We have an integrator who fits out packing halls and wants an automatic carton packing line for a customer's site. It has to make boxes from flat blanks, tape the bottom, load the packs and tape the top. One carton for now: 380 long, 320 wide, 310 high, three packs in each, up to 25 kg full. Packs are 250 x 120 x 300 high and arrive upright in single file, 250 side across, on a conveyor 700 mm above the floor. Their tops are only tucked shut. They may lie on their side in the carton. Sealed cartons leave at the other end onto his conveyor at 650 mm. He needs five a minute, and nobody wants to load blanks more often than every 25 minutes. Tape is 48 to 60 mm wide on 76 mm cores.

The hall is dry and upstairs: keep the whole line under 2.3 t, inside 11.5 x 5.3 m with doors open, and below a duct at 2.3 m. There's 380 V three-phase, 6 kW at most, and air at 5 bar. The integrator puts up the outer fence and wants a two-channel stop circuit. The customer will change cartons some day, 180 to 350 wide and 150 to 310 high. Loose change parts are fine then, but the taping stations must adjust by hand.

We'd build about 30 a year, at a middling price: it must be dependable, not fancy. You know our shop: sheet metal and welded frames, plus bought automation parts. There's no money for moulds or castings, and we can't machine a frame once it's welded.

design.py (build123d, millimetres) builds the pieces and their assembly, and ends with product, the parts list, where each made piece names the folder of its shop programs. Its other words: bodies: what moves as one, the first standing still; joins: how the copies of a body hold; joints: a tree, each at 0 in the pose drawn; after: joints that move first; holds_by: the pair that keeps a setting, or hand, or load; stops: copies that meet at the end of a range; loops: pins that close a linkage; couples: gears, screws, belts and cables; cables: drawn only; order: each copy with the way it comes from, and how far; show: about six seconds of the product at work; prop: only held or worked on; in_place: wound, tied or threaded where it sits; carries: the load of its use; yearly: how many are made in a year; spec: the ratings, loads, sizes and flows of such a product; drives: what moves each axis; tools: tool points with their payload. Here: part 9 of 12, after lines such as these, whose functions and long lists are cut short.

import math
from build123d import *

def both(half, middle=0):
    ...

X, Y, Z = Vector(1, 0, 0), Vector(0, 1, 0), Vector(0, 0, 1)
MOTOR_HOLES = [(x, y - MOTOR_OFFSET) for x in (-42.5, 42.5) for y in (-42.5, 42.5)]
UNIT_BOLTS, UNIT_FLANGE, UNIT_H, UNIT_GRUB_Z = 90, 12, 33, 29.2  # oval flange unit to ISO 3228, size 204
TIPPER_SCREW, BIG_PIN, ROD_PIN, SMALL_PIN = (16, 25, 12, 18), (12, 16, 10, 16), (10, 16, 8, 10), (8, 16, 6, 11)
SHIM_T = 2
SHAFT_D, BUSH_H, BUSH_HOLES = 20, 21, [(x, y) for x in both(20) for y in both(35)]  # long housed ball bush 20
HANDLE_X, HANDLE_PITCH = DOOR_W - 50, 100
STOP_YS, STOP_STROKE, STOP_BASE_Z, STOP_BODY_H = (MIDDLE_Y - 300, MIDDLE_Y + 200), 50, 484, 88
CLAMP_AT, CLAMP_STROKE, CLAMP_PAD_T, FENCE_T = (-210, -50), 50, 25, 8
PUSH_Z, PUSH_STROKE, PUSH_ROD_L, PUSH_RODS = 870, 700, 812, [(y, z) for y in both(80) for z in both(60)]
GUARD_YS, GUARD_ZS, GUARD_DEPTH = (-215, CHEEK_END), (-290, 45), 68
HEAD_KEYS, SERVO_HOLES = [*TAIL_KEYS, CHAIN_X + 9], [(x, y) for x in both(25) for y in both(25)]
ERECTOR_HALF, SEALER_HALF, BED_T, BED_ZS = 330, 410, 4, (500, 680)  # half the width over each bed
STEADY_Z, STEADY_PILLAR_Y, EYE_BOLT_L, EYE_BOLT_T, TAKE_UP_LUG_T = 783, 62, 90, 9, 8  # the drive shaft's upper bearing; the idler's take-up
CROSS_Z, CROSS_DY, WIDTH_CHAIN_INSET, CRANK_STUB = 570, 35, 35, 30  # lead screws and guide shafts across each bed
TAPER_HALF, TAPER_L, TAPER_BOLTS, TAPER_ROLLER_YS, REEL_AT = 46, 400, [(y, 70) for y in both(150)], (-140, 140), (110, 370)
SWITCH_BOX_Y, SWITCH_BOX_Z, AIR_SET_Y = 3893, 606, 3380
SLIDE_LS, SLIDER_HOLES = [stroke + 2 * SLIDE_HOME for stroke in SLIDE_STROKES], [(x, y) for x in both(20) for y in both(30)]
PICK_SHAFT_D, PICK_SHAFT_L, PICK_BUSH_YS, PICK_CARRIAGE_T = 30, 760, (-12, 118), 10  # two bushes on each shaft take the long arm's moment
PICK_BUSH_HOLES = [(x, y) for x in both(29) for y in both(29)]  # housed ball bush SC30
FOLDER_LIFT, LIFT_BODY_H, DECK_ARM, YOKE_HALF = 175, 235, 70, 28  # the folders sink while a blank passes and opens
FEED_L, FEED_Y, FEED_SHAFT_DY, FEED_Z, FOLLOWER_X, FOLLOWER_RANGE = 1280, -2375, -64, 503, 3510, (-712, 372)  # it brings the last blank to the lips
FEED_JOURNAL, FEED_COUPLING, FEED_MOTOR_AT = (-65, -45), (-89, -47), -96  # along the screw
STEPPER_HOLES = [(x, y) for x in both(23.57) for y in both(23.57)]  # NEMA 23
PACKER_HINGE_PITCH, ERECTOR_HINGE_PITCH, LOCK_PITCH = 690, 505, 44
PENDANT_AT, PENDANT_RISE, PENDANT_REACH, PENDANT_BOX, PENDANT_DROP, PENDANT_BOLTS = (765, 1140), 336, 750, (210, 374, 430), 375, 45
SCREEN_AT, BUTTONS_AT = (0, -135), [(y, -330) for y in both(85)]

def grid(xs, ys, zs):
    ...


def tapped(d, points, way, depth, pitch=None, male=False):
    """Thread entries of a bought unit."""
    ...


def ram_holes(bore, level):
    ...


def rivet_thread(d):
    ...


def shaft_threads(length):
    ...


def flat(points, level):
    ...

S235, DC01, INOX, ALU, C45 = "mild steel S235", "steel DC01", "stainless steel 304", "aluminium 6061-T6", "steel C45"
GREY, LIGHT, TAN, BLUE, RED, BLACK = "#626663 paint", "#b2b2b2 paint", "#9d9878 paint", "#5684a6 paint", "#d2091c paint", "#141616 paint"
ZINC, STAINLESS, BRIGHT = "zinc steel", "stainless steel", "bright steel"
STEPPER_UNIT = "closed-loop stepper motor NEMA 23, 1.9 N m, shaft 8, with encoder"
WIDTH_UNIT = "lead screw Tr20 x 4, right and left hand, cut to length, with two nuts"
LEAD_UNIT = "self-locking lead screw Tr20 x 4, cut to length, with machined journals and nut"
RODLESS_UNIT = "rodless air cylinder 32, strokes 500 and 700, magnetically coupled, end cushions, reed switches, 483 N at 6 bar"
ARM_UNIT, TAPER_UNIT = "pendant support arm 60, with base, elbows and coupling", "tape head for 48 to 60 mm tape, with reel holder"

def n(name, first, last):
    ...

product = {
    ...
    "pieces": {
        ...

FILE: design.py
        "Flap shelf": {"folder": "flap_shelf", "material": S235, "finish": GREY},
        "Lifter bracket": {"folder": "lifter_bracket", "material": S235, "finish": GREY},
        "Lock nut": {"bought": "ISO4032 M16"},
        "Levelling foot": {"bought": "levelling foot M16 x 170, steel base 85, 800 kg", "material": "zinc steel", "finish": "zinc steel", "grams": 530, "threads": tapped(16, [(0, 0, 35)], Z, 170, male=True)},
        "Stand leg": {"folder": "stand_leg", "material": S235, "finish": LIGHT},
        "Collator leg rung": {"folder": "collator_leg_rung", "material": S235, "finish": LIGHT},
        "Stand shoe": {"folder": "stand_shoe", "material": S235, "finish": GREY},
        "Rivet nut M6": {"bought": "countersunk steel rivet nut M6 for walls to 4, as set", "material": "zinc steel", "finish": "zinc steel", "grams": 3.4, "threads": rivet_thread(6)},
        "Button screw M6x20": {"bought": "ISO7380 M6x20"},
        "Collator deck": {"folder": "collator_deck", "material": DC01, "finish": GREY},
        "Collator channel": {"folder": "collator_channel", "material": S235, "finish": GREY},
        "Wear strip": {"folder": "wear_strip", "material": "acetal (POM)", "finish": "#c99a70 plastic"},
        "Button screw M5x12": {"bought": "ISO7380 M5x12"},
        "Head shaft": {"folder": "head_shaft", "material": S235, "finish": BRIGHT},
        "Tail shaft": {"folder": "tail_shaft", "material": S235, "finish": BRIGHT},
        "Parallel key": {"bought": "parallel key DIN 6885 A 6 x 6 x 20", "material": "steel C45", "finish": "bright steel", "grams": 5},
        "Collator sprocket": {"bought": "nylon sprocket 08B-1, 25 teeth, bore 20, keyway 6", "material": "PA6", "finish": "#3f9e52 plastic", "grams": 130, "threads": tapped(6, [(0, 22, 12.5)], -Y, 12)},
        "Set screw M6x8": {"bought": "ISO4026 M6x8"},
        "Foot bar": {"folder": "foot_bar", "material": S235, "finish": GREY},
        "Belt leg": {"folder": "belt_leg", "material": S235, "finish": GREY},
        "Belt rung": {"folder": "belt_rung", "material": S235, "finish": GREY},
        "Tie lug": {"folder": "tie_lug", "material": S235, "finish": GREY},
        "Tie rod": {"folder": "tie_rod", "material": S235, "finish": LIGHT},
        "Belt cable tray": {"folder": "belt_cable_tray", "material": DC01, "finish": GREY},
        "Tube plug 40": {"bought": "ribbed plug for square tube 40 x 3", "material": "HDPE", "finish": "black plastic", "grams": 8},
        "Belt bed": {"folder": "belt_bed", "material": DC01, "finish": GREY},
        "Right belt channel": {"folder": "right_belt_channel", "material": S235, "finish": GREY},
        "Left belt channel": {"folder": "left_belt_channel", "material": S235, "finish": GREY},
        "Drum tube": {"folder": "drum_tube", "material": S235, "finish": BRIGHT},
        "Drum end": {"folder": "drum_end", "material": S235, "finish": BRIGHT},
        "Flange unit": {"bought": "two-bolt flange bearing with insert UC204, bore 20", "material": "cast iron", "finish": "#55595a paint", "grams": 388},
        "Flange unit ring": {"bought": "two-bolt flange bearing with insert UC204, bore 20", "material": "bearing steel 100Cr6", "finish": "bright steel", "grams": 72, "threads": tapped(6, [(0, 14.1, UNIT_GRUB_Z)], -Y, 4.1)},
        "Bearing cheek": {"folder": "bearing_cheek", "material": S235, "finish": GREY},
        "Cap screw M10x25": {"bought": "ISO4762 M10x25"},
        "Drive cheek": {"folder": "drive_cheek", "material": S235, "finish": GREY},
        "Motor bar": {"folder": "motor_bar", "material": S235, "finish": GREY},
        "Motor plate": {"folder": "motor_plate", "material": S235, "finish": GREY},
        "Collator tail cheek": {"folder": "collator_tail_cheek", "material": S235, "finish": GREY},
        "Tapped lug": {"folder": "tapped_lug", "material": S235, "finish": GREY},
        "Nut M6": {"bought": "ISO4032 M6"},
        "Hexagon screw M6x35": {"bought": "ISO4017 M6x35"},
        "Product belt": {"bought": "conveyor belt 350 x 3, rubber on fabric, laced, 4392 long", "material": "rubber", "finish": "#0a7fd8 plastic", "grams": 5050},
        "Collator chain": {"bought": "roller chain 08B-1, 314 pitches, with snap-on top plates 24 wide", "material": "steel", "finish": "grey steel", "grams": 3200},
        "Gear motor": {"bought": "three-phase induction gear motor 200 W 380 V, 20:1, 68 rpm, 23 N m", "material": "aluminium", "finish": "#4b4d4e paint", "grams": 6700, "threads": tapped(8, flat(MOTOR_HOLES, 0), -Z, 20)},
        "Gear motor shaft": {"bought": "three-phase induction gear motor 200 W 380 V, 20:1, 68 rpm, 23 N m", "material": "steel C45", "finish": "bright steel", "grams": 400},
        "Servo motor": {"bought": "servo gear motor 750 W with absolute encoder, planetary 10:1, 22 N m", "material": "aluminium", "finish": "#26282a paint", "grams": 5600, "threads": tapped(8, flat(SERVO_HOLES, 0), -Z, 16)},
        "Servo motor shaft": {"bought": "servo gear motor 750 W with absolute encoder, planetary 10:1, 22 N m", "material": "steel C45", "finish": "bright steel", "grams": 400},
        "Thick washer": {"bought": "thick washer 8.4 x 19 x 2", "material": "zinc steel", "finish": "zinc steel", "grams": 5},
        "Button screw M8x20": {"bought": "ISO7380 M8x20"},
        "Motor sprocket": {"bought": "sprocket 06B-1, 15 teeth, bore 15, keyway 5", "material": "steel C45", "finish": "steel", "grams": 165, "threads": tapped(6, [(0, 17, 12.5)], -Y, 9.5)},
        "Shaft sprocket": {"bought": "sprocket 06B-1, 15 teeth, bore 20, keyway 6", "material": "steel C45", "finish": "steel", "grams": 141, "threads": tapped(6, [(0, 17, 12.5)], -Y, 7)},
        "Head chain": {"bought": "roller chain 06B-1, 62 pitches", "material": "steel", "finish": "grey steel", "grams": 240},
        "Guard pillar": {"bought": "hexagon standoff M6 x 66.5, male and female", "material": "zinc steel", "finish": "zinc steel", "grams": 45, "threads": tapped(6, [(0, 0, 0)], -Z, 8, male=True) + tapped(6, [(0, 0, GUARD_DEPTH - 1.5)], -Z, 14)},
        "Belt chain guard": {"folder": "belt_chain_guard", "material": DC01, "finish": GREY},
        "Collator chain guard": {"folder": "belt_chain_guard", "material": DC01, "finish": LIGHT},
        "Button screw M6x12": {"bought": "ISO7380 M6x12"},
        "Belt dead plate": {"folder": "belt_dead_plate", "material": INOX, "finish": STAINLESS},
        "Collator dead plate": {"folder": "collator_dead_plate", "material": INOX, "finish": STAINLESS},
        "Guide bracket": {"bought": "side guide bracket for a 12 rod", "material": "PA6-GF30", "finish": "#2c6a60 plastic", "grams": 160, "threads": tapped(8, [(40, 0, 28)], -Z, 22)},
        "Button screw M6x16": {"bought": "ISO7380 M6x16"},
        "Guide rod": {"folder": "guide_rod", "material": INOX, "finish": STAINLESS},
        "Guide rail": {"folder": "guide_rail", "material": "aluminium 5052-H32", "finish": "black anodised aluminium"},
        "Star knob": {"bought": "star knob 50, M8 x 24", "material": "PA6-GF30", "finish": "#3a3c3c plastic", "grams": 35, "threads": tapped(8, [(0, 0, 0)], -Z, 24, male=True)},
        "Gauge block": {"folder": "gauge_block", "material": ALU, "finish": "anodised aluminium"},
        "Gauge bar": {"folder": "gauge_bar", "material": ALU, "finish": "anodised aluminium"},
        "Cap screw M6x55": {"bought": "ISO4762 M6x55"},
        "Gauge post": {"folder": "gauge_post", "material": INOX, "finish": STAINLESS},
        "Guide post": {"folder": "guide_post", "material": INOX, "finish": STAINLESS},
        "Rivet nut M5": {"bought": "countersunk steel rivet nut M5 for walls to 4, as set", "material": "zinc steel", "finish": "zinc steel", "grams": 1.6, "threads": rivet_thread(5)},
        "Green guide": {"folder": "green_guide", "material": "acetal (POM)", "finish": "#21a038 plastic"},
        "End stop": {"folder": "end_stop", "material": S235, "finish": LIGHT},
        "Button screw M5x16": {"bought": "ISO7380 M5x16"},
        "Eye post": {"folder": "eye_post", "material": INOX, "finish": STAINLESS},
        "Photo eye": {"bought": "photoelectric sensor M18, 24 V, with clamping nuts", "material": "PBT-GF30", "finish": "#1f9a30 plastic", "grams": 60, "threads": tapped(18, [(0, 0, 0)], Z, 30, 1, True)},
        "Photo eye nut": {"bought": "photoelectric sensor M18, 24 V, with clamping nuts", "material": "PBT-GF30", "finish": "#1f9a30 plastic", "grams": 4, "threads": tapped(18, [(0, 0, 0)], Z, 5, 1)},
        "Flanged ball bush": {"bought": "linear ball bush 20, long, oval flange, 1400 N", "material": "bearing steel 100Cr6", "finish": "bright steel", "grams": 240},
        "Pusher cylinder": {"bought": "ISO air cylinder 40 x 700, end cushions, reed switches, 754 N at 6 bar", "material": "aluminium", "finish": "anodised aluminium", "grams": 2120, "threads": tapped(6, ram_holes(40, 0), -Z, 16)},
        "Pusher cylinder rod": {"bought": "ISO air cylinder 40 x 700, end cushions, reed switches, 754 N at 6 bar", "material": "steel C45", "finish": "chrome", "grams": 1310, "threads": tapped(12, [(0, 0, 0)], Z, 24, 1.25, True)},
        "Pusher head": {"folder": "pusher_head", "material": ALU, "finish": "anodised aluminium"},
        "Rod nut": {"bought": "ISO4035 M12x1.25"},
        "Guide shaft": {"bought": "hardened shaft 20 h6 x 812, both ends tapped M8", "material": "hardened shaft steel", "finish": "chrome", "grams": 2000, "threads": shaft_threads(PUSH_ROD_L)},
        "Pusher yoke": {"folder": "pusher_yoke", "material": ALU, "finish": "anodised aluminium"},
        "Pusher face": {"folder": "pusher_face", "material": DC01, "finish": "#6e73b4 paint"},
        "Tube plug 50x80": {"bought": "ribbed plug for box tube 50 x 80 x 3", "material": "HDPE", "finish": "#626663 plastic", "grams": 19},
        "Rotary actuator": {"bought": "pneumatic rotary actuator 30, adjustable stops, reed switches, 3.5 N m", "material": "aluminium", "finish": "anodised aluminium", "grams": 650, "threads": tapped(6, grid(both(20), 0, 0), -Z, 12)},
        "Rotary actuator shaft": {"bought": "pneumatic rotary actuator 30, adjustable stops, reed switches, 3.5 N m", "material": "steel C45", "finish": "bright steel", "grams": 120},
        "Funnel stem": {"folder": "funnel_stem", "material": S235, "finish": "#b3b36e paint"},
        "Funnel plate": {"folder": "funnel_plate", "material": S235, "finish": "#b3b36e paint"},
        "Lifter finger": {"folder": "lifter_finger", "material": S235, "finish": "#b3b36e paint"},
        "Tipper shaft": {"folder": "tipper_shaft", "material": S235, "finish": LIGHT},
        "Tipper arm": {"folder": "tipper_arm", "material": S235, "finish": LIGHT},
        "Tipper crank": {"folder": "tipper_crank", "material": S235, "finish": LIGHT},
        "Tine": {"folder": "tine", "material": S235, "finish": LIGHT},
        "Cradle bar": {"folder": "cradle_bar", "material": S235, "finish": LIGHT},
        "Cradle plate": {"folder": "cradle_plate", "material": DC01, "finish": LIGHT},
        "Tipper fence": {"folder": "tipper_fence", "material": S235, "finish": LIGHT},
        "Tube plug 25": {"bought": "ribbed plug for square tube 25 x 2.5", "material": "HDPE", "finish": "#b2b2b2 plastic", "grams": 4},
        "Clamp cylinder": {"bought": "ISO air cylinder 32 x 50, reed switches, 483 N at 6 bar", "material": "aluminium", "finish": "#3c3f41 paint", "grams": 480, "threads": tapped(6, ram_holes(32, 0), -Z, 16)},
        "Clamp cylinder rod": {"bought": "ISO air cylinder 32 x 50, reed switches, 483 N at 6 bar", "material": "steel C45", "finish": "chrome", "grams": 180, "threads": tapped(10, [(0, 0, 0)], Z, 22, 1.25, True)},
        "Clamp pad": {"bought": "rubber buffer 68 x 25 with a tapped insert M10 x 1.25", "material": "rubber", "finish": "#d99a5c plastic", "grams": 75, "threads": tapped(10, [(0, 0, 0)], Z, CLAMP_PAD_T, 1.25)},
        "Tipper cylinder": {"bought": "ISO air cylinder 63 x 250 with spherical rear eye MP6 and rod eye, end cushions, reed switches, blocking valves, 1870 N at 6 bar", "material": "aluminium", "finish": "anodised aluminium", "grams": 2700},
        "Tipper cylinder rod": {"bought": "ISO air cylinder 63 x 250 with spherical rear eye MP6 and rod eye, end cushions, reed switches, blocking valves, 1870 N at 6 bar", "material": "steel C45", "finish": "chrome", "grams": 1320},
        "Pivot shim": {"bought": "support washer DIN 988 16 x 22 x 2", "material": "steel", "finish": "bright steel", "grams": 3},
        "Tipper pivot screw": {"bought": "shoulder screw ISO 7379 16 x 25, M12, thread lock", "material": "alloy steel 42CrMo4", "finish": "blackened steel", "grams": 85, "threads": tapped(12, [(0, 0, 0)], -Z, TIPPER_SCREW[3], male=True)},
        "Conveyor leg": {"folder": "conveyor_leg", "material": S235, "finish": TAN},
        "Table leg": {"folder": "conveyor_leg", "material": S235, "finish": BLUE},
        "Conveyor rung": {"folder": "conveyor_rung", "material": S235, "finish": TAN},
        "Roller cable tray": {"folder": "roller_cable_tray", "material": DC01, "finish": TAN},
        "Table rung": {"folder": "conveyor_rung", "material": S235, "finish": BLUE},
        "Leg foot plate": {"folder": "leg_foot_plate", "material": S235, "finish": GREY},
        "Leg gusset": {"folder": "leg_gusset", "material": S235, "finish": TAN},
        "Roller channel": {"folder": "roller_channel", "material": S235, "finish": TAN},
        "Axle strip": {"folder": "axle_strip", "material": S235, "finish": TAN},
        "Table channel": {"folder": "table_channel", "material": S235, "finish": GREY},
        "Table axle strip": {"folder": "table_axle_strip", "material": S235, "finish": GREY},
        "Comb strip": {"folder": "comb_strip", "material": S235, "finish": GREY},
        "Half channel": {"folder": "half_channel", "material": S235, "finish": GREY},
        "Roller axle": {"bought": "conveyor roller 50 x 630 on ball bearings, twin sprocket 06B, axle 12 with one sprung stub", "material": "zinc steel", "finish": "zinc steel", "grams": 570},
        "Blue roller": {"bought": "conveyor roller 50 x 630 on ball bearings, twin sprocket 06B, axle 12 with one sprung stub", "material": "zinc steel", "finish": "#4d7796 plastic", "grams": 1500},
        "Packer roller": {"bought": "conveyor roller 50 x 630 on ball bearings, twin sprocket 06B, axle 12 with one sprung stub", "material": "zinc steel", "finish": "#a1978c plastic", "grams": 1500},
        "Table roller": {"bought": "idler roller 50 x 630 on ball bearings, axle 12 with one sprung stub", "material": "zinc steel", "finish": "#a3a6c4 plastic", "grams": 1800},
        "Drive channel": {"folder": "drive_channel", "material": S235, "finish": TAN},
        "Chain skirt": {"folder": "chain_skirt", "material": DC01, "finish": TAN},
        "Drive box": {"folder": "drive_box", "material": S235, "finish": TAN},
        "Packer channel": {"folder": "packer_channel", "material": S235, "finish": GREY},
        "Packer axle strip": {"folder": "packer_axle_strip", "material": S235, "finish": GREY},
        "Packer chain skirt": {"folder": "packer_chain_skirt", "material": DC01, "finish": GREY},
        "Roller loop": {"bought": "roller chain 06B-1, 36 pitches", "material": "steel", "finish": "grey steel", "grams": 140},
        "Button screw M8x16": {"bought": "ISO7380 M8x16"},
        "Roller drive chain": {"bought": "roller chain 06B-1, 60 pitches", "material": "steel", "finish": "grey steel", "grams": 235},
        "Drive box lid": {"folder": "drive_box_lid", "material": DC01, "finish": TAN},
        "Oiling cover": {"folder": "oiling_cover", "material": DC01, "finish": TAN},
        "Chain case end": {"folder": "chain_case_end", "material": S235, "finish": TAN},
        "Chain cover": {"folder": "chain_cover", "material": DC01, "finish": TAN},
        "Packer chain cover": {"folder": "packer_chain_cover", "material": DC01, "finish": GREY},
        "Stop hanger": {"folder": "stop_hanger", "material": S235, "finish": GREY},
        "Stop cylinder": {"bought": "guided compact air cylinder 32 x 50, reed switches, 483 N at 6 bar", "material": "aluminium", "finish": "anodised aluminium", "grams": 1100, "threads": tapped(6, grid(both(20), 0, 0), Z, 14)},
        "Stop cylinder plate": {"bought": "guided compact air cylinder 32 x 50, reed switches, 483 N at 6 bar", "material": "steel C45", "finish": "chrome", "grams": 600, "threads": tapped(6, grid(both(20), 8, STOP_BODY_H + 12), -Z, 10)},
        "Stop blade": {"folder": "stop_blade", "material": INOX, "finish": STAINLESS},
        "Link plate": {"folder": "link_plate", "material": S235, "finish": ZINC},
        "Packer cabinet floor": {"folder": "packer_cabinet_floor", "material": S235, "finish": GREY},
        "Erector cabinet floor": {"folder": "erector_cabinet_floor", "material": S235, "finish": GREY},
        "Packer cabinet side": {"folder": "packer_cabinet_side", "material": DC01, "finish": GREY},
        "Packer cabinet hinge side": {"folder": "packer_cabinet_hinge_side", "material": DC01, "finish": GREY},
        "Erector cabinet hinge side": {"folder": "erector_cabinet_hinge_side", "material": DC01, "finish": GREY},
        "Erector cabinet lower side": {"folder": "erector_cabinet_lower_side", "material": DC01, "finish": GREY},
        "Erector cabinet side": {"folder": "erector_cabinet_side", "material": DC01, "finish": GREY},
        "Packer cabinet back": {"folder": "packer_cabinet_back", "material": DC01, "finish": GREY},
        "Erector cabinet back": {"folder": "erector_cabinet_back", "material": DC01, "finish": GREY},
        "Packer cabinet rail": {"folder": "packer_cabinet_rail", "material": S235, "finish": GREY},
        "Erector cabinet rail": {"folder": "erector_cabinet_rail", "material": S235, "finish": GREY},
        "Earth stud": {"bought": "weld-on earth boss 20 with stud M6, lug, toothed washer and nut", "material": "steel", "finish": "bright steel", "grams": 14},
        "Packer cabinet roof": {"folder": "packer_cabinet_roof", "material": S235, "finish": GREY},
        "Erector cabinet roof": {"folder": "erector_cabinet_roof", "material": DC01, "finish": GREY},
        "Cable gland": {"bought": "cable gland M20 x 1.5 for 7 to 13 mm", "material": "PA6", "finish": "#8c8f90 plastic", "grams": 12, "threads": tapped(20, [(0, 0, 0)], -Z, 6, 1.5, True)},
        "Grommet": {"bought": "rubber grommet for a 40 mm hole, 40 x 32, 8 mm panel", "material": "rubber", "finish": "black rubber", "grams": 6},
        "Round fan": {"bought": "guarded fan 120, 24 V 5 W", "material": "ABS", "finish": "#3a3c3c plastic", "grams": 300},
        "Round grille": {"bought": "inlet guard 120 with filter mat", "material": "ABS", "finish": "#3a3c3c plastic", "grams": 60},
        "Filter fan": {"bought": "louvred filter fan 160, 24 V 8 W", "material": "ABS", "finish": "black plastic", "grams": 450},
        "Inlet filter": {"bought": "louvred inlet filter 160", "material": "ABS", "finish": "black plastic", "grams": 150},
        "Castor": {"bought": "braked swivel castor 75, plate 80 x 95, 200 kg", "material": "zinc steel", "finish": "zinc steel", "grams": 480},
        "Castor wheel": {"bought": "braked swivel castor 75, plate 80 x 95, 200 kg", "material": "PA6", "finish": "#cfcb9e plastic", "grams": 150},
        "Nut M8": {"bought": "ISO4032 M8"},
        "Rivet nut M8": {"bought": "countersunk steel rivet nut M8 for walls to 4, as set", "material": "zinc steel", "finish": "zinc steel", "grams": 5.3, "threads": rivet_thread(8)},
        "Cabinet spacer": {"bought": "levelling spacer 8.4 x 24, 10 to 14 high", "material": "zinc steel", "finish": "zinc steel", "grams": 36},
        "Cap screw M8x35": {"bought": "ISO4762 M8x35"},
        "Packer entry plate": {"bought": "membrane cable entry plate 462 x 142, IP54, with strain relief", "material": "PA6", "finish": "#8c8f90 plastic", "grams": 520},
        "Erector entry plate": {"bought": "membrane cable entry plate 327 x 142, IP54, with strain relief", "material": "PA6", "finish": "#8c8f90 plastic", "grams": 370},
        "Near post": {"folder": "near_post", "material": S235, "finish": GREY},
        "Cross beam": {"folder": "cross_beam", "material": S235, "finish": GREY},
        "Long side beam": {"folder": "long_side_beam", "material": S235, "finish": GREY},
        "Mid post": {"folder": "mid_post", "material": S235, "finish": GREY},
        "Short side beam": {"folder": "short_side_beam", "material": S235, "finish": GREY},
        "Side rail": {"folder": "side_rail", "material": S235, "finish": GREY},
        "End post": {"folder": "end_post", "material": S235, "finish": GREY},
        "Cross rail": {"folder": "cross_rail", "material": S235, "finish": GREY},
        "Erector post cap": {"folder": "erector_post_cap", "material": S235, "finish": GREY},
        "Castor beam": {"folder": "castor_beam", "material": S235, "finish": GREY},
        "Hold-down guide": {"folder": "hold_down_guide", "material": S235, "finish": GREY},
        "Lift bearer": {"folder": "lift_bearer", "material": S235, "finish": GREY},
        "Slide bearer": {"folder": "slide_bearer", "material": S235, "finish": GREY},
        "Pick end": {"folder": "pick_end", "material": S235, "finish": GREY},
        "Pick cylinder bracket": {"folder": "pick_cylinder_bracket", "material": S235, "finish": GREY},
        "Slide end": {"folder": "slide_end", "material": S235, "finish": GREY},
        "Magazine beam": {"folder": "magazine_beam", "material": S235, "finish": GREY},
        "Magazine leg": {"folder": "magazine_leg", "material": S235, "finish": GREY},
        "Magazine bar": {"folder": "magazine_bar", "material": S235, "finish": GREY},
        "Rail bearer": {"folder": "rail_bearer", "material": S235, "finish": GREY},
        "Blank runner": {"folder": "blank_runner", "material": S235, "finish": GREY},
        "Blank lip": {"folder": "blank_lip", "material": S235, "finish": GREY},
        "Blank finger": {"folder": "blank_finger", "material": S235, "finish": GREY},
        "Blank guide": {"folder": "blank_guide", "material": S235, "finish": GREY},
        "Feed end": {"folder": "feed_end", "material": S235, "finish": GREY},
        "Feed motor bracket": {"folder": "feed_motor_bracket", "material": S235, "finish": GREY},
        "Eye tab": {"folder": "eye_tab", "material": S235, "finish": TAN},
        "Magazine inner leg": {"folder": "magazine_inner_leg", "material": S235, "finish": GREY},
        "Erector arm plate": {"folder": "erector_arm_plate", "material": S235, "finish": GREY},
        "Sealer arm plate": {"folder": "sealer_arm_plate", "material": S235, "finish": GREY},
        "Erector belt backing": {"folder": "erector_belt_backing", "material": S235, "finish": GREY},
        "Sealer belt backing": {"folder": "sealer_belt_backing", "material": S235, "finish": GREY},
        "Arm hanger": {"folder": "arm_hanger", "material": S235, "finish": GREY},
        "Motor seat web": {"folder": "motor_seat_web", "material": S235, "finish": GREY},
        "Motor seat": {"folder": "motor_seat", "material": S235, "finish": GREY},
        "Steady pillar": {"folder": "steady_pillar", "material": S235, "finish": GREY},
        "Cover post": {"folder": "cover_post", "material": S235, "finish": GREY},
        "Take-up lug": {"folder": "take_up_lug", "material": S235, "finish": GREY},
        "Guide bush": {"bought": "sintered bronze bush 20 x 25 x 30", "material": "sintered bronze", "finish": "bronze", "grams": 38},
        "Pulley shaft": {"folder": "pulley_shaft", "material": C45, "finish": BRIGHT},
        "Coupling": {"bought": "jaw coupling 40 x 66, bores 15 and 20, keyways 5 and 6, 25 N m", "material": "aluminium", "finish": "anodised aluminium", "grams": 140, "threads": tapped(6, [(0, 20, 10)], -Y, 12.5) + tapped(6, [(0, 20, 54)], -Y, 10)},
        "Drive pulley": {"folder": "drive_pulley", "material": ALU, "finish": "aluminium"},
        "Idler pulley": {"folder": "idler_pulley", "material": ALU, "finish": "aluminium"},
        "Ball bearing": {"bought": "BEARING 6002"},
        "Ball bearing ring": {"bought": "BEARING 6002"},
        "Idler axle": {"folder": "idler_axle", "material": C45, "finish": BRIGHT},
        "Erector belt": {"bought": "rough-top side belt 75 x 4, guide rib K10, endless, 2110 long", "material": "rubber", "finish": "#1b6b3c plastic", "grams": 800},

        "Sealer belt": {"bought": "rough-top side belt 75 x 4, guide rib K10, endless, 3570 long", "material": "rubber", "finish": "#1b6b3c plastic", "grams": 1380},
        "Eye bolt": {"bought": "eye bolt DIN 444 M8 x 90, long thread", "material": "zinc steel", "finish": "zinc steel", "grams": 42, "threads": tapped(8, [(0, -20, 0)], -Y, EYE_BOLT_L - 20, male=True)},
        "Steady plate": {"folder": "steady_plate", "material": S235, "finish": GREY},
        "Erector arm cover": {"folder": "erector_arm_cover", "material": DC01, "finish": "#7c807f paint"},
        "Sealer arm cover": {"folder": "sealer_arm_cover", "material": DC01, "finish": "#7c807f paint"},
        "Erector width screw": {"bought": WIDTH_UNIT, "material": "steel C45", "finish": "bright steel", "grams": 1600},
        "Width nut": {"bought": WIDTH_UNIT, "material": "phosphor bronze", "finish": "bronze", "grams": 170},
        "Sealer width screw": {"bought": WIDTH_UNIT, "material": "steel C45", "finish": "bright steel", "grams": 1950},
        "Erector cross shaft": {"bought": "hardened shaft 20 h6 x 652, both ends tapped M8", "material": "hardened shaft steel", "finish": "chrome", "grams": 1600, "threads": shaft_threads(2 * (ERECTOR_HALF - BED_T))},
        "Erector width chain": {"bought": "roller chain 06B-1, 134 pitches", "material": "steel", "finish": "grey steel", "grams": 527},
        "Sealer width chain": {"bought": "roller chain 06B-1, 254 pitches", "material": "steel", "finish": "grey steel", "grams": 990},
        "Left erector side": {"folder": "left_erector_side", "material": S235, "finish": GREY},
        "Erector bed tie": {"folder": "erector_bed_tie", "material": S235, "finish": GREY},
        "Erector seat rail": {"folder": "erector_seat_rail", "material": S235, "finish": GREY},
        "Right erector side": {"folder": "right_erector_side", "material": S235, "finish": GREY},
        "Left sealer side": {"folder": "left_sealer_side", "material": S235, "finish": TAN},
        "Sealer axle strip": {"folder": "sealer_axle_strip", "material": S235, "finish": TAN},
        "Column": {"folder": "column", "material": S235, "finish": TAN},
        "Column floor": {"folder": "column_floor", "material": S235, "finish": TAN},
        "Switch box": {"bought": "steel control box 300 x 205 x 110 with two motor starters 0.63 A, 24 V supply, timer, start and emergency stop", "material": "steel", "finish": TAN, "grams": 4200, "threads": tapped(6, grid(both(80), SWITCH_BOX_Z - CROSS_Z, 0), Z, 10)},
        "Air set": {"bought": "lockable valve, filter regulator G1/4 with gauge, dump valve 24 V, on a wall bracket", "material": "aluminium", "finish": "#3d4448 paint", "grams": 900, "threads": tapped(6, grid(both(25), 0, 0), Z, 12)},
        "Kicker valve": {"bought": "solenoid valve 5/2 G1/4, 24 V 3 W, on a sub-base", "material": "aluminium", "finish": "#3d4448 paint", "grams": 350, "threads": tapped(6, grid(both(25), 0, 0), Z, 12)},
        "Sealer roller": {"bought": "idler roller 38 x 800 on ball bearings, axle 12 with one sprung stub", "material": "zinc steel", "finish": "#a1978c plastic", "grams": 1600},
        "Short roller": {"bought": "idler roller 38 x 348 on ball bearings, axle 12 with one sprung stub", "material": "zinc steel", "finish": "#a1978c plastic", "grams": 750},
        "Sealer bed tie": {"folder": "sealer_bed_tie", "material": S235, "finish": TAN},
        "Sealer seat rail": {"folder": "sealer_seat_rail", "material": S235, "finish": TAN},
        "Tape head": {"bought": TAPER_UNIT, "material": "zinc steel", "finish": "#a39a90 paint", "grams": 4300, "threads": [hole for side in (-1, 1) for hole in tapped(6, [(side * (TAPER_HALF - SHIM_T), y, z) for y, z in TAPER_BOLTS], -X * side, 14)]},
        "Tape roll": {"bought": TAPER_UNIT, "material": "PP", "finish": "#c9c35e plastic", "grams": 1100},
        "Peel shim": {"bought": "laminated shim 8.4 x 20 x 2, peeled to fit", "material": "stainless steel 304", "finish": "stainless steel", "grams": 4},
        "Right sealer side": {"folder": "right_sealer_side", "material": S235, "finish": TAN},
        "Nut M10": {"bought": "ISO4032 M10"},
        "Hand crank": {"bought": "safety hand crank 50, bore 20, whose clutch grips only while it is pushed in", "material": "aluminium", "finish": "#2c3f73 paint", "grams": 240, "threads": tapped(6, [(0, 18, 12)], -Y, 8)},
        "Inner leg": {"folder": "inner_leg", "material": S235, "finish": TAN},
        "Angle leg": {"folder": "angle_leg", "material": S235, "finish": TAN},
        "End tie": {"folder": "end_tie", "material": S235, "finish": TAN},
        "Screen post": {"folder": "screen_post", "material": S235, "finish": BLACK},
        "Screen rail": {"folder": "screen_rail", "material": S235, "finish": BLACK},
        "Screen mullion": {"folder": "screen_mullion", "material": S235, "finish": BLACK},
        "Screen pane": {"folder": "screen_pane", "material": "PC", "finish": "clear"},
        "Bow handle": {"bought": "bow handle, 100 centres, M6 inserts", "material": "PA6-GF30", "finish": "black plastic", "grams": 45, "threads": tapped(6, grid(0, 0, both(HANDLE_PITCH / 2)), -Y, 12)},
        "Bearing cup": {"folder": "bearing_cup", "material": ALU, "finish": "aluminium"},
        "Button screw M5x20": {"bought": "ISO7380 M5x20"},
        "Head side": {"folder": "head_side", "material": S235, "finish": TAN},
        "Head side plug": {"bought": "ribbed plug for box tube 40 x 100 x 2", "material": "HDPE", "finish": "#9d9878 plastic", "grams": 20},
        "Head tie": {"folder": "head_tie", "material": S235, "finish": TAN},
        "Lift lug": {"folder": "lift_lug", "material": S235, "finish": TAN},
        "Head rail": {"folder": "head_rail", "material": S235, "finish": TAN},
        "Folding rod": {"folder": "folding_rod", "material": S235, "finish": TAN},
        "Beam cheek": {"folder": "beam_cheek", "material": S235, "finish": GREY},
        "Beam top": {"folder": "beam_top", "material": S235, "finish": GREY},
        "Kicker lug": {"folder": "kicker_lug", "material": S235, "finish": GREY},
        "Beam bulkhead": {"folder": "beam_bulkhead", "material": S235, "finish": GREY},
        "Kicker hub": {"folder": "kicker_hub", "material": S235, "finish": LIGHT},
        "Kicker arm": {"folder": "kicker_arm", "material": S235, "finish": LIGHT},
        "Kicker foot": {"folder": "kicker_foot", "material": S235, "finish": LIGHT},
        "Kicker pin": {"folder": "kicker_pin", "material": C45, "finish": BRIGHT},
        "Kicker cylinder": {"bought": "ISO air cylinder 40 x 100 with spherical rear eye MP6 and rod eye, end cushions, reed switches, 754 N at 6 bar", "material": "aluminium", "finish": "anodised aluminium", "grams": 900},
        "Kicker cylinder rod": {"bought": "ISO air cylinder 40 x 100 with spherical rear eye MP6 and rod eye, end cushions, reed switches, 754 N at 6 bar", "material": "steel C45", "finish": "chrome", "grams": 480},
        "Big pivot screw": {"bought": "shoulder screw ISO 7379 12 x 16, M10, thread lock", "material": "alloy steel 42CrMo4", "finish": "blackened steel", "grams": 38, "threads": tapped(10, [(0, 0, 0)], -Z, BIG_PIN[3], male=True)},
        "Hood top": {"folder": "hood_top", "material": DC01, "finish": RED},
        "Hood side": {"folder": "hood_side", "material": DC01, "finish": RED},
        "Ski sole": {"folder": "ski_sole", "material": INOX, "finish": "#a39a90 paint"},
        "Ski side": {"folder": "ski_side", "material": INOX, "finish": "#a39a90 paint"},
        "Ski keel": {"folder": "ski_keel", "material": INOX, "finish": "#a39a90 paint"},
        "Lift screw": {"bought": LEAD_UNIT, "material": "steel C45", "finish": "bright steel", "grams": 1800},
        "Lead nut": {"bought": LEAD_UNIT, "material": "phosphor bronze", "finish": "bronze", "grams": 170},
        "Bridge": {"folder": "bridge", "material": S235, "finish": GREY},
        "Cap screw M5x25": {"bought": "ISO4762 M5x25"},
        "Nut M5": {"bought": "ISO4032 M5"},
        "Lift chain": {"bought": "roller chain 06B-1, 200 pitches", "material": "steel", "finish": "grey steel", "grams": 780},
        "Bridge lid": {"folder": "bridge_lid", "material": DC01, "finish": GREY},
        "Lift crank": {"bought": "hand crank 80, bore 15, revolving grip", "material": "aluminium", "finish": "#2f6a68 paint", "grams": 200, "threads": tapped(6, [(0, 18, 12)], -Y, 10.5)},
        "Folder lift cylinder": {"bought": "guided compact air cylinder 32 x 175, end cushions, reed switches, blocking valves, 483 N at 6 bar", "material": "aluminium", "finish": "anodised aluminium", "grams": 2700, "threads": tapped(6, grid(both(20), 0, 0), Z, 14)},
        "Folder lift plate": {"bought": "guided compact air cylinder 32 x 175, end cushions, reed switches, blocking valves, 483 N at 6 bar", "material": "steel C45", "finish": "chrome", "grams": 1350, "threads": tapped(6, grid(both(20), 8, LIFT_BODY_H + 12), -Z, 10)},
        "Folder deck": {"folder": "folder_deck", "material": S235, "finish": GREY},
        "Deck web": {"folder": "deck_web", "material": S235, "finish": GREY},
        "Deck cap": {"folder": "deck_cap", "material": S235, "finish": GREY},
        "Folder stand": {"folder": "folder_stand", "material": S235, "finish": GREY},
        "Folder cylinder lug": {"folder": "folder_cylinder_lug", "material": S235, "finish": GREY},
        "Folder lever": {"folder": "folder_lever", "material": S235, "finish": LIGHT},
        "Folder finger": {"folder": "folder_finger", "material": S235, "finish": LIGHT},
        "Folder plate": {"folder": "folder_plate", "material": S235, "finish": LIGHT},
        "Pivot bush": {"bought": "flanged plastic bush 8 x 10 x 10", "material": "acetal (POM)", "finish": "#3a3a3a plastic", "grams": 1},
        "Pivot screw": {"bought": "shoulder screw ISO 7379 8 x 16, M6, thread lock", "material": "alloy steel 42CrMo4", "finish": "blackened steel", "grams": 14, "threads": tapped(6, [(0, 0, 0)], -Z, SMALL_PIN[3], male=True)},
        "Round cylinder": {"bought": "round air cylinder 25 x 80 with rod eye, reed switches, 295 N at 6 bar", "material": "stainless steel 304", "finish": "aluminium", "grams": 200},
        "Round cylinder rod": {"bought": "round air cylinder 25 x 80 with rod eye, reed switches, 295 N at 6 bar", "material": "stainless steel 304", "finish": "chrome", "grams": 170},
        "Rod pivot screw": {"bought": "shoulder screw ISO 7379 10 x 16, M8 shortened to 10, thread lock", "material": "alloy steel 42CrMo4", "finish": "blackened steel", "grams": 25, "threads": tapped(ROD_PIN[2], [(0, 0, 0)], -Z, ROD_PIN[3], male=True)},
        "Skid": {"folder": "skid", "material": INOX, "finish": STAINLESS},
        "Pick carriage": {"folder": "pick_carriage", "material": S235, "finish": GREY},
        "Carriage": {"folder": "carriage", "material": S235, "finish": GREY},
        "Pick arm": {"folder": "pick_arm", "material": S235, "finish": GREY},
        "Cup plate": {"folder": "cup_plate", "material": S235, "finish": GREY},
        "Wing knuckle": {"folder": "wing_knuckle", "material": S235, "finish": GREY},
        "Top wing knuckle": {"folder": "top_wing_knuckle", "material": S235, "finish": GREY},
        "Paddle post": {"folder": "paddle_post", "material": S235, "finish": GREY},
        "Ball bush": {"bought": "housed linear ball bush 20, long, block 54 x 96 x 41, 1400 N", "material": "aluminium", "finish": "aluminium", "grams": 490, "threads": tapped(6, flat(BUSH_HOLES, 0), Z, 12)},
        "Pick ball bush": {"bought": "housed linear ball bush SC30, block 78 x 72 x 59.5, 1570 N", "material": "aluminium", "finish": "aluminium", "grams": 735, "threads": tapped(8, flat(PICK_BUSH_HOLES, 0), Z, 18)},
        "Rodless cylinder slider": {"bought": RODLESS_UNIT, "material": "aluminium", "finish": "anodised aluminium", "grams": 700, "threads": tapped(6, flat(SLIDER_HOLES, 0), Z, 12)},
        "Rodless cylinder": {"bought": RODLESS_UNIT, "material": "stainless steel 304", "finish": "aluminium", "grams": 1100, "threads": shaft_threads(SLIDE_LS[0])},
        "Long rodless cylinder": {"bought": RODLESS_UNIT, "material": "stainless steel 304", "finish": "aluminium", "grams": 1250, "threads": shaft_threads(SLIDE_LS[1])},
        "Pick shaft": {"bought": "hardened shaft 30 h6 x 760, both ends tapped M8", "material": "hardened shaft steel", "finish": "chrome", "grams": 4200, "threads": shaft_threads(PICK_SHAFT_L)},
        "Long slide shaft": {"bought": "hardened shaft 20 h6 x 860, both ends tapped M8", "material": "hardened shaft steel", "finish": "chrome", "grams": 2110, "threads": shaft_threads(SLIDE_LS[1])},
        "Wing": {"folder": "wing", "material": S235, "finish": GREY},
        "Wing lever": {"folder": "wing_lever", "material": S235, "finish": GREY},
        "Suction cup": {"bought": "bellows suction cup 60 on a holder M10, side port", "material": "silicone", "finish": "#e4e4e0 plastic", "grams": 45, "threads": tapped(10, [(0, 0, 0)], -Z, 6, male=True)},
        "Near magazine rail": {"folder": "near_magazine_rail", "material": INOX, "finish": "#857a70 paint"},
        "Far magazine rail": {"folder": "far_magazine_rail", "material": INOX, "finish": "#857a70 paint"},
        "Follower shoe": {"folder": "follower_shoe", "material": S235, "finish": BLACK},
        "Follower sleeve": {"folder": "follower_sleeve", "material": S235, "finish": BLACK},
        "Follower post": {"folder": "follower_post", "material": S235, "finish": BLACK},
        "Follower toe": {"folder": "follower_toe", "material": S235, "finish": BLACK},
        "Follower brace": {"folder": "follower_brace", "material": S235, "finish": BLACK},
        "Tube plug 30": {"bought": "ribbed plug for square tube 30 x 3", "material": "HDPE", "finish": "black plastic", "grams": 5},
        "Feed shaft": {"bought": "hardened shaft 20 h6 x 1278, both ends tapped M8", "material": "hardened shaft steel", "finish": "chrome", "grams": 3150, "threads": shaft_threads(FEED_L - SHIM_T)},
        "Stop collar": {"bought": "set collar DIN 705 A 20", "material": "zinc steel", "finish": "zinc steel", "grams": 52, "threads": tapped(6, [(0, 16, 0)], -Y, 6)},
        "Feed motor": {"bought": STEPPER_UNIT, "material": "aluminium", "finish": "#26282a paint", "grams": 900, "threads": tapped(5, flat(STEPPER_HOLES, 0), -Z, 10)},
        "Feed motor shaft": {"bought": STEPPER_UNIT, "material": "steel C45", "finish": "bright steel", "grams": 330},
        "Feed coupling": {"bought": "jaw coupling 32 x 42, bores 8 and 12, 7 N m", "material": "aluminium", "finish": "anodised aluminium", "grams": 70, "threads": tapped(6, [(0, 16, FEED_COUPLING[0] + 7)], -Y, 12) + tapped(6, [(0, 16, FEED_COUPLING[1] - 7)], -Y, 10)},
        "Feed screw": {"bought": LEAD_UNIT, "material": "steel C45", "finish": "bright steel", "grams": 2900},
        "Tube plug 50": {"bought": "ribbed plug for square tube 50 x 3", "material": "HDPE", "finish": "black plastic", "grams": 12},
        "Hold-down beam": {"folder": "hold_down_beam", "material": S235, "finish": GREY},
        "Hold-down shoe": {"folder": "hold_down_shoe", "material": S235, "finish": GREY},
        "Hold-down plate": {"folder": "hold_down_plate", "material": DC01, "finish": "#b5a898 paint"},
        "Hold-down rib": {"folder": "hold_down_rib", "material": S235, "finish": "#b5a898 paint"},
        "Balancer": {"bought": "constant-force spring balancer 68 N, wire rope 1 m", "material": "zinc steel", "finish": "black paint", "grams": 520},
        "Long side panel": {"folder": "long_side_panel", "material": "PC", "finish": "#8f8bb8 plastic"},
        "Short side panel": {"folder": "short_side_panel", "material": "PC", "finish": "#8f8bb8 plastic"},
        "Door switch": {"bought": "coded door safety switch 24 V, two channels, with holding magnet", "material": "PBT-GF30", "finish": "black plastic", "grams": 90},
        "Side door": {"folder": "side_door", "material": "PC", "finish": "#8f8bb8 clear"},
        "Switch tag": {"bought": "coded tag with armature for a door safety switch", "material": "PBT-GF30", "finish": "black plastic", "grams": 40},
        "Grab bar": {"folder": "grab_bar", "material": ALU, "finish": "black anodised aluminium"},
        "Hinge leaf": {"bought": "die-cast stop hinge 60 x 50, 90 degrees", "material": "zinc", "finish": "black paint", "grams": 60},
        "Hinge flap": {"bought": "die-cast stop hinge 60 x 50, 90 degrees", "material": "zinc", "finish": "black paint", "grams": 50},
        "Chassis": {"folder": "chassis", "material": "galvanised steel DX51D", "finish": "galvanised steel"},
        "DIN rail": {"bought": "top-hat rail 35 x 7.5 to EN 60715, 470 long", "material": "zinc steel", "finish": "zinc steel", "grams": 160},
        "Main switch": {"bought": "main switch 4-pole 400 V 25 A with residual current trip and door coupling shaft", "material": "PA6", "finish": "#d8d8d2 plastic", "grams": 420},
        "Side main switch": {"bought": "main switch 4-pole 400 V 25 A with residual current trip and side shaft", "material": "PA6", "finish": "#d8d8d2 plastic", "grams": 420},
        "Breaker": {"bought": "circuit breaker 3-pole 400 V C10", "material": "PA6", "finish": "#d8d8d2 plastic", "grams": 350},
        "Power supply": {"bought": "rail power supply 230 V to 24 V 10 A", "material": "aluminium", "finish": "aluminium", "grams": 1000},
        "Safety relay": {"bought": "safety relay 24 V, two channels, manual reset", "material": "PA6", "finish": "#e0c020 plastic", "grams": 260},
        "Contactor": {"bought": "contactor 3-pole 400 V 18 A, coil 24 V", "material": "PA6", "finish": "#55585a plastic", "grams": 490},
        "PLC": {"bought": "PLC 24 V, 24 inputs, 16 outputs, pulse outputs, Ethernet", "material": "ABS", "finish": "#3a3d40 plastic", "grams": 650},
        "IO module": {"bought": "PLC extension 24 V, 8 inputs, 8 outputs", "material": "ABS", "finish": "#3a3d40 plastic", "grams": 250},
        "Inverter": {"bought": "inverter 380 V 0.4 kW 1.5 A with safe torque off", "material": "ABS", "finish": "#2b2d30 plastic", "grams": 900},
        "Servo drive": {"bought": "servo drive 220 V 750 W, 5.1 A, peak 15 A, with safe torque off", "material": "ABS", "finish": "#2b2d30 plastic", "grams": 1500},
        "Stepper drive": {"bought": "closed-loop stepper drive 24 V 5.6 A", "material": "aluminium", "finish": "#2b2d30 paint", "grams": 280},
        "Network switch": {"bought": "Ethernet switch 24 V, 5 ports", "material": "aluminium", "finish": "#55585a paint", "grams": 250},
        "Terminals": {"bought": "12 rail terminals 2.5 mm2, 24 A, with earth terminals", "material": "PA6", "finish": "#8c8f90 plastic", "grams": 110},
        "End bracket": {"bought": "screw-down end bracket for a 35 rail", "material": "PA6", "finish": "#8c8f90 plastic", "grams": 10},
        "Valve island": {"bought": "valve island, 8 solenoid valves 5/2 and 5/3, 24 V 1 W, 24 sensor inputs, 4 outputs, bus node, push-in ports 6, inlet 10", "material": "aluminium", "finish": "#5c6468 paint", "grams": 1300},
        "Vacuum ejector": {"bought": "multi-stage vacuum ejector with valve 24 V, filter and vacuum switch", "material": "aluminium", "finish": "anodised aluminium", "grams": 600},
        "Pendant base": {"bought": ARM_UNIT, "material": "aluminium", "finish": "#9ea2bd paint", "grams": 700},
        "Pendant arm": {"bought": ARM_UNIT, "material": "aluminium", "finish": "#9ea2bd paint", "grams": 6500},
        "Pendant housing": {"bought": ARM_UNIT, "material": "aluminium", "finish": "#9ea2bd paint", "grams": 5500, "threads": tapped(5, [(-PENDANT_BOX[0] / 2, SCREEN_AT[0] + y, SCREEN_AT[1] + z) for y in both(115) for z in both(85)], X, 10) + tapped(22, [(-PENDANT_BOX[0] / 2, y, z) for y, z in BUTTONS_AT], X, 4, 1.5)},
        "Touch panel": {"bought": "touch panel 7 inch, 24 V 8 W, Ethernet", "material": "ABS", "finish": "#4a4640 plastic", "grams": 700},
        "Stop button": {"bought": "mushroom stop button 22, two break contacts", "material": "PA6", "finish": "#c3202a plastic", "grams": 60, "threads": tapped(22, [(0, 0, 0)], -Z, 12, 1.5, True)},
        "Packer cabinet door": {"folder": "packer_cabinet_door", "material": DC01, "finish": GREY},
        "Erector cabinet door": {"folder": "erector_cabinet_door", "material": DC01, "finish": GREY},
        "Door frame": {"folder": "door_frame", "material": DC01, "finish": GREY},
        "Cabinet lock": {"bought": "quarter-turn cabinet lock with sprung insert, tongue 70", "material": "zinc", "finish": "black paint", "grams": 70, "threads": tapped(5, grid(0, both(LOCK_PITCH / 2), 0), Z, 13)},
        "Cabinet lock tongue": {"bought": "quarter-turn cabinet lock with sprung insert, tongue 70", "material": "zinc steel", "finish": "zinc steel", "grams": 50},
        "Switch handle": {"bought": "padlockable main switch handle for a 22 hole", "material": "PA6", "finish": "#c3202a plastic", "grams": 80, "threads": tapped(22, [(0, 0, 0)], -Z, 20, 1.5, True)},
        "Ring nut": {"bought": "fixing nut M22 x 1.5", "material": "PA6", "finish": "black plastic", "grams": 2, "threads": tapped(22, [(0, 0, 0)], Z, 6, 1.5)},
        "Stop box": {"bought": "emergency stop station, mushroom 40, two break contacts, with gland", "material": "ABS", "finish": "#c3202a plastic", "grams": 150},
        "Air cock": {"bought": "padlockable venting shut-off valve G1/4", "material": "aluminium", "finish": "#3d4448 paint", "grams": 260},
        "Carton": {"bought": "corrugated carton 380 x 320 x 310", "material": "card", "finish": "#bdbcba paint", "grams": 450, "prop": True},
        "Product pack": {"bought": "product pack 250 x 120 x 300", "material": "card", "finish": "#686da8 paint", "grams": 3000, "prop": True},
        "Guard door": {"folder": "guard_door", "material": DC01, "finish": GREY},
        "Window pane": {"folder": "window_pane", "material": "PC", "finish": "clear"},
    },
    "bodies": {
        "frame": [],
        "head 3": ["Head shaft-1", *n("Parallel key", 1, 2), *n("Collator sprocket", 1, 2), *n("Set screw M6x8", 1, 2), "Flange unit ring-3", "Flange unit ring-6", *n("Set screw M6x8", 9, 10), "Parallel key-7", "Shaft sprocket-3", "Set screw M6x8-22"],
        "tail 3": ["Tail shaft-1", *n("Parallel key", 3, 4), *n("Collator sprocket", 3, 4), *n("Set screw M6x8", 3, 4), *n("Flange unit ring", 11, 12), *n("Set screw M6x8", 15, 16)],
        "head 1": ["Head shaft-2", "Drum tube-1", *n("Drum end", 1, 2), "Flange unit ring-1", "Flange unit ring-4", *n("Set screw M6x8", 5, 6), "Parallel key-5", "Shaft sprocket-1", "Set screw M6x8-20"],
        "head 2": ["Head shaft-3", "Drum tube-2", *n("Drum end", 3, 4), "Flange unit ring-2", "Flange unit ring-5", *n("Set screw M6x8", 7, 8), "Parallel key-6", "Shaft sprocket-2", "Set screw M6x8-21"],
        "tail 1": ["Tail shaft-2", "Drum tube-3", *n("Drum end", 5, 6), *n("Flange unit ring", 7, 8), *n("Set screw M6x8", 11, 12)],
        "tail 2": ["Tail shaft-3", "Drum tube-4", *n("Drum end", 7, 8), *n("Flange unit ring", 9, 10), *n("Set screw M6x8", 13, 14)],
        "belt 1": ["Gear motor shaft-1", "Motor sprocket-1", "Set screw M6x8-17"], "belt 2": ["Gear motor shaft-2", "Motor sprocket-2", "Set screw M6x8-18"],
        "collator": ["Servo motor shaft-1", "Motor sprocket-3", "Set screw M6x8-19"],
        "pusher": ["Pusher cylinder rod-1", "Pusher head-1", "Rod nut-1", *n("Guide shaft", 1, 4), *n("Button screw M8x20", 13, 16), "Pusher yoke-1", *n("Button screw M8x20", 17, 20), "Pusher face-1", *n("Button screw M5x12", 41, 44)],
        "funnel 1": ["Rotary actuator shaft-1", "Funnel stem-1", "Funnel plate-1", "Set screw M6x8-27"],
        "funnel 2": ["Rotary actuator shaft-2", "Funnel stem-2", "Funnel plate-2", "Set screw M6x8-28"],
        "tipper": ["Tipper shaft-1", *n("Tipper arm", 1, 3), "Tipper crank-1", *n("Tine", 1, 3), *n("Cradle bar", 1, 3), "Cradle plate-1", "Tipper fence-1", *n("Tube plug 25", 1, 3), "Clamp cylinder-1", *n("Button screw M6x20", 67, 70), *n("Flange unit ring", 13, 14), *n("Set screw M6x8", 30, 31), "Tipper pivot screw-2", "Carton-1", *n("Pivot shim", 3, 4)],
        "carton clamp": ["Clamp cylinder rod-1", "Clamp pad-1"], "tipper cylinder": ["Tipper cylinder-1"], "tipper rod": ["Tipper cylinder rod-1"],
        "roller 1": ["Blue roller-1"], "roller 2": ["Blue roller-2"], "roller 3": ["Blue roller-3"], "roller 4": ["Blue roller-4"], "roller 5": ["Blue roller-5"],
        "roller 6": ["Blue roller-6"], "roller 7": ["Blue roller-7"], "roller 8": ["Blue roller-8"], "roller 9": ["Blue roller-9"], "roller 10": ["Blue roller-10"],
        "roller 11": ["Blue roller-11"], "roller 12": ["Blue roller-12"], "roller 13": ["Blue roller-13"], "roller 14": ["Blue roller-14"],
        "roller 15": ["Blue roller-15"], "roller 16": ["Blue roller-16"], "roller 17": ["Blue roller-17"], "roller 18": ["Blue roller-18"],
        "roller 19": ["Blue roller-19"], "roller 20": ["Blue roller-20"], "roller 21": ["Packer roller-1"], "roller 22": ["Packer roller-2"],
        "roller 23": ["Packer roller-3"], "roller 24": ["Packer roller-4"], "roller 25": ["Packer roller-5"], "roller 26": ["Packer roller-6"],
        "roller 27": ["Packer roller-7"], "roller 28": ["Packer roller-8"], "roller 29": ["Packer roller-9"], "roller 30": ["Packer roller-10"],
        "roller 31": ["Packer roller-11"], "roller 32": ["Packer roller-12"], "roller 33": ["Packer roller-13"], "roller 34": ["Packer roller-14"],
        "roller 35": ["Packer roller-15"], "roller 36": ["Packer roller-16"], "roller motor 1": ["Gear motor shaft-3", "Motor sprocket-4", "Set screw M6x8-32"],
        "roller motor 2": ["Gear motor shaft-4", "Motor sprocket-5", "Set screw M6x8-33"],
        "roller motor 3": ["Gear motor shaft-5", "Motor sprocket-6", "Set screw M6x8-34"],
        "carton stop 1": ["Stop cylinder plate-1", "Stop blade-1", *n("Button screw M6x12", 7, 8)],
        "carton stop 2": ["Stop cylinder plate-2", "Stop blade-2", *n("Button screw M6x12", 9, 10)],
        "arm 1": ["Erector arm plate-1", "Erector belt backing-1", *n("Arm hanger", 1, 2), *n("Motor seat web", 1, 2), "Motor seat-1", *n("Guide bush", 1, 2), "Flange unit-15", *n("Cap screw M10x25", 29, 30), "Gear motor-6", *n("Button screw M8x16", 13, 16), *n("Ball bearing ring", 1, 2), "Idler axle-1", "Thick washer-13", "Button screw M8x16-29", "Cap screw M8x35-3", "Erector belt-1", "Erector arm cover-1", *n("Button screw M5x12", 61, 63), "Width nut-1", "Width nut-3", *n("Button screw M5x16", 41, 44), *n("Steady pillar", 1, 2), *n("Button screw M8x20", 41, 42), "Take-up lug-1", "Eye bolt-1", "Nut M8-9", "Steady plate-1", "Ball bearing-9"],
        "arm 2": ["Erector arm plate-2", "Erector belt backing-2", *n("Arm hanger", 3, 4), *n("Motor seat web", 3, 4), "Motor seat-2", *n("Guide bush", 3, 4), "Flange unit-16", *n("Cap screw M10x25", 31, 32), "Gear motor-7", *n("Button screw M8x16", 17, 20), *n("Ball bearing ring", 3, 4), "Idler axle-2", "Thick washer-14", "Button screw M8x16-30", "Cap screw M8x35-4", "Erector belt-2", "Erector arm cover-2", *n("Button screw M5x12", 64, 66), "Width nut-2", "Width nut-4", *n("Button screw M5x16", 45, 48), *n("Steady pillar", 3, 4), *n("Button screw M8x20", 43, 44), "Take-up lug-2", "Eye bolt-2", "Nut M8-10", "Steady plate-2", "Ball bearing-10"],
        "arm 3": ["Sealer arm plate-1", "Sealer belt backing-1", *n("Arm hanger", 5, 6), *n("Motor seat web", 5, 6), "Motor seat-3", *n("Guide bush", 5, 6), "Flange unit-17", *n("Cap screw M10x25", 33, 34), "Gear motor-8", *n("Button screw M8x16", 21, 24), *n("Ball bearing ring", 5, 6), "Idler axle-3", "Thick washer-15", "Button screw M8x16-31", "Cap screw M8x35-5", "Sealer belt-1", *n("Button screw M5x12", 67, 69), "Width nut-5", "Width nut-7", *n("Button screw M5x16", 49, 52), *n("Steady pillar", 5, 6), *n("Button screw M8x20", 45, 46), *n("Cover post", 1, 2), "Take-up lug-3", "Eye bolt-3", "Nut M8-11", "Steady plate-3", "Ball bearing-11", "Sealer arm cover-1", *n("Button screw M8x16", 33, 34)],
        "arm 4": ["Sealer arm plate-2", "Sealer belt backing-2", *n("Arm hanger", 7, 8), *n("Motor seat web", 7, 8), "Motor seat-4", *n("Guide bush", 7, 8), "Flange unit-18", *n("Cap screw M10x25", 35, 36), "Gear motor-9", *n("Button screw M8x16", 25, 28), *n("Ball bearing ring", 7, 8), "Idler axle-4", "Thick washer-16", "Button screw M8x16-32", "Cap screw M8x35-6", "Sealer belt-2", *n("Button screw M5x12", 70, 72), "Width nut-6", "Width nut-8", *n("Button screw M5x16", 53, 56), *n("Steady pillar", 7, 8), *n("Button screw M8x20", 47, 48), *n("Cover post", 3, 4), "Take-up lug-4", "Eye bolt-4", "Nut M8-12", "Steady plate-4", "Ball bearing-12", "Sealer arm cover-2", *n("Button screw M8x16", 35, 36), "Eye tab-2", "Photo eye-4", "Photo eye nut-4"],
        "side belt 1": ["Flange unit ring-15", "Pulley shaft-1", "Set screw M6x8-35", "Parallel key-8", "Coupling-1", "Gear motor shaft-6", *n("Set screw M6x8", 39, 40), "Parallel key-12", "Drive pulley-1", "Set screw M6x8-47", "Ball bearing ring-9"],
        "side belt 2": ["Flange unit ring-16", "Pulley shaft-2", "Set screw M6x8-36", "Parallel key-9", "Coupling-2", "Gear motor shaft-7", *n("Set screw M6x8", 41, 42), "Parallel key-13", "Drive pulley-2", "Set screw M6x8-48", "Ball bearing ring-10"],
        "side belt 3": ["Flange unit ring-17", "Pulley shaft-3", "Set screw M6x8-37", "Parallel key-10", "Coupling-3", "Gear motor shaft-8", *n("Set screw M6x8", 43, 44), "Parallel key-14", "Drive pulley-3", "Set screw M6x8-49", "Ball bearing ring-11"],
        "side belt 4": ["Flange unit ring-18", "Pulley shaft-4", "Set screw M6x8-38", "Parallel key-11", "Coupling-4", "Gear motor shaft-9", *n("Set screw M6x8", 45, 46), "Parallel key-15", "Drive pulley-4", "Set screw M6x8-50", "Ball bearing ring-12"],
        "idler 1": ["Idler pulley-1", *n("Ball bearing", 1, 2)], "idler 2": ["Idler pulley-2", *n("Ball bearing", 3, 4)],
        "idler 3": ["Idler pulley-3", *n("Ball bearing", 5, 6)], "idler 4": ["Idler pulley-4", *n("Ball bearing", 7, 8)],
        "width screw 1": ["Erector width screw-1", "Parallel key-16", "Shaft sprocket-4", "Set screw M6x8-51", *n("Flange unit ring", 19, 20), *n("Set screw M6x8", 55, 56)],
        "width screw 2": ["Erector width screw-2", "Parallel key-17", "Shaft sprocket-5", "Set screw M6x8-52", *n("Flange unit ring", 21, 22), *n("Set screw M6x8", 57, 58), "Hand crank-1", "Set screw M6x8-63"],
        "width screw 3": ["Sealer width screw-1", "Parallel key-18", "Shaft sprocket-6", "Set screw M6x8-53", *n("Flange unit ring", 23, 24), *n("Set screw M6x8", 59, 60), "Set screw M6x8-64", "Hand crank-2"],
        "width screw 4": ["Sealer width screw-2", "Parallel key-19", "Shaft sprocket-7", "Set screw M6x8-54", *n("Flange unit ring", 25, 26), *n("Set screw M6x8", 61, 62)],
        "lift screw 1": ["Ball bearing ring-13", "Lift screw-1", "Ball bearing ring-15", "Motor sprocket-7", "Set screw M6x8-65"],
        "lift screw 2": ["Ball bearing ring-14", "Lift screw-2", "Ball bearing ring-16", "Motor sprocket-8", "Set screw M6x8-66", "Lift crank-1", "Set screw M6x8-67"],
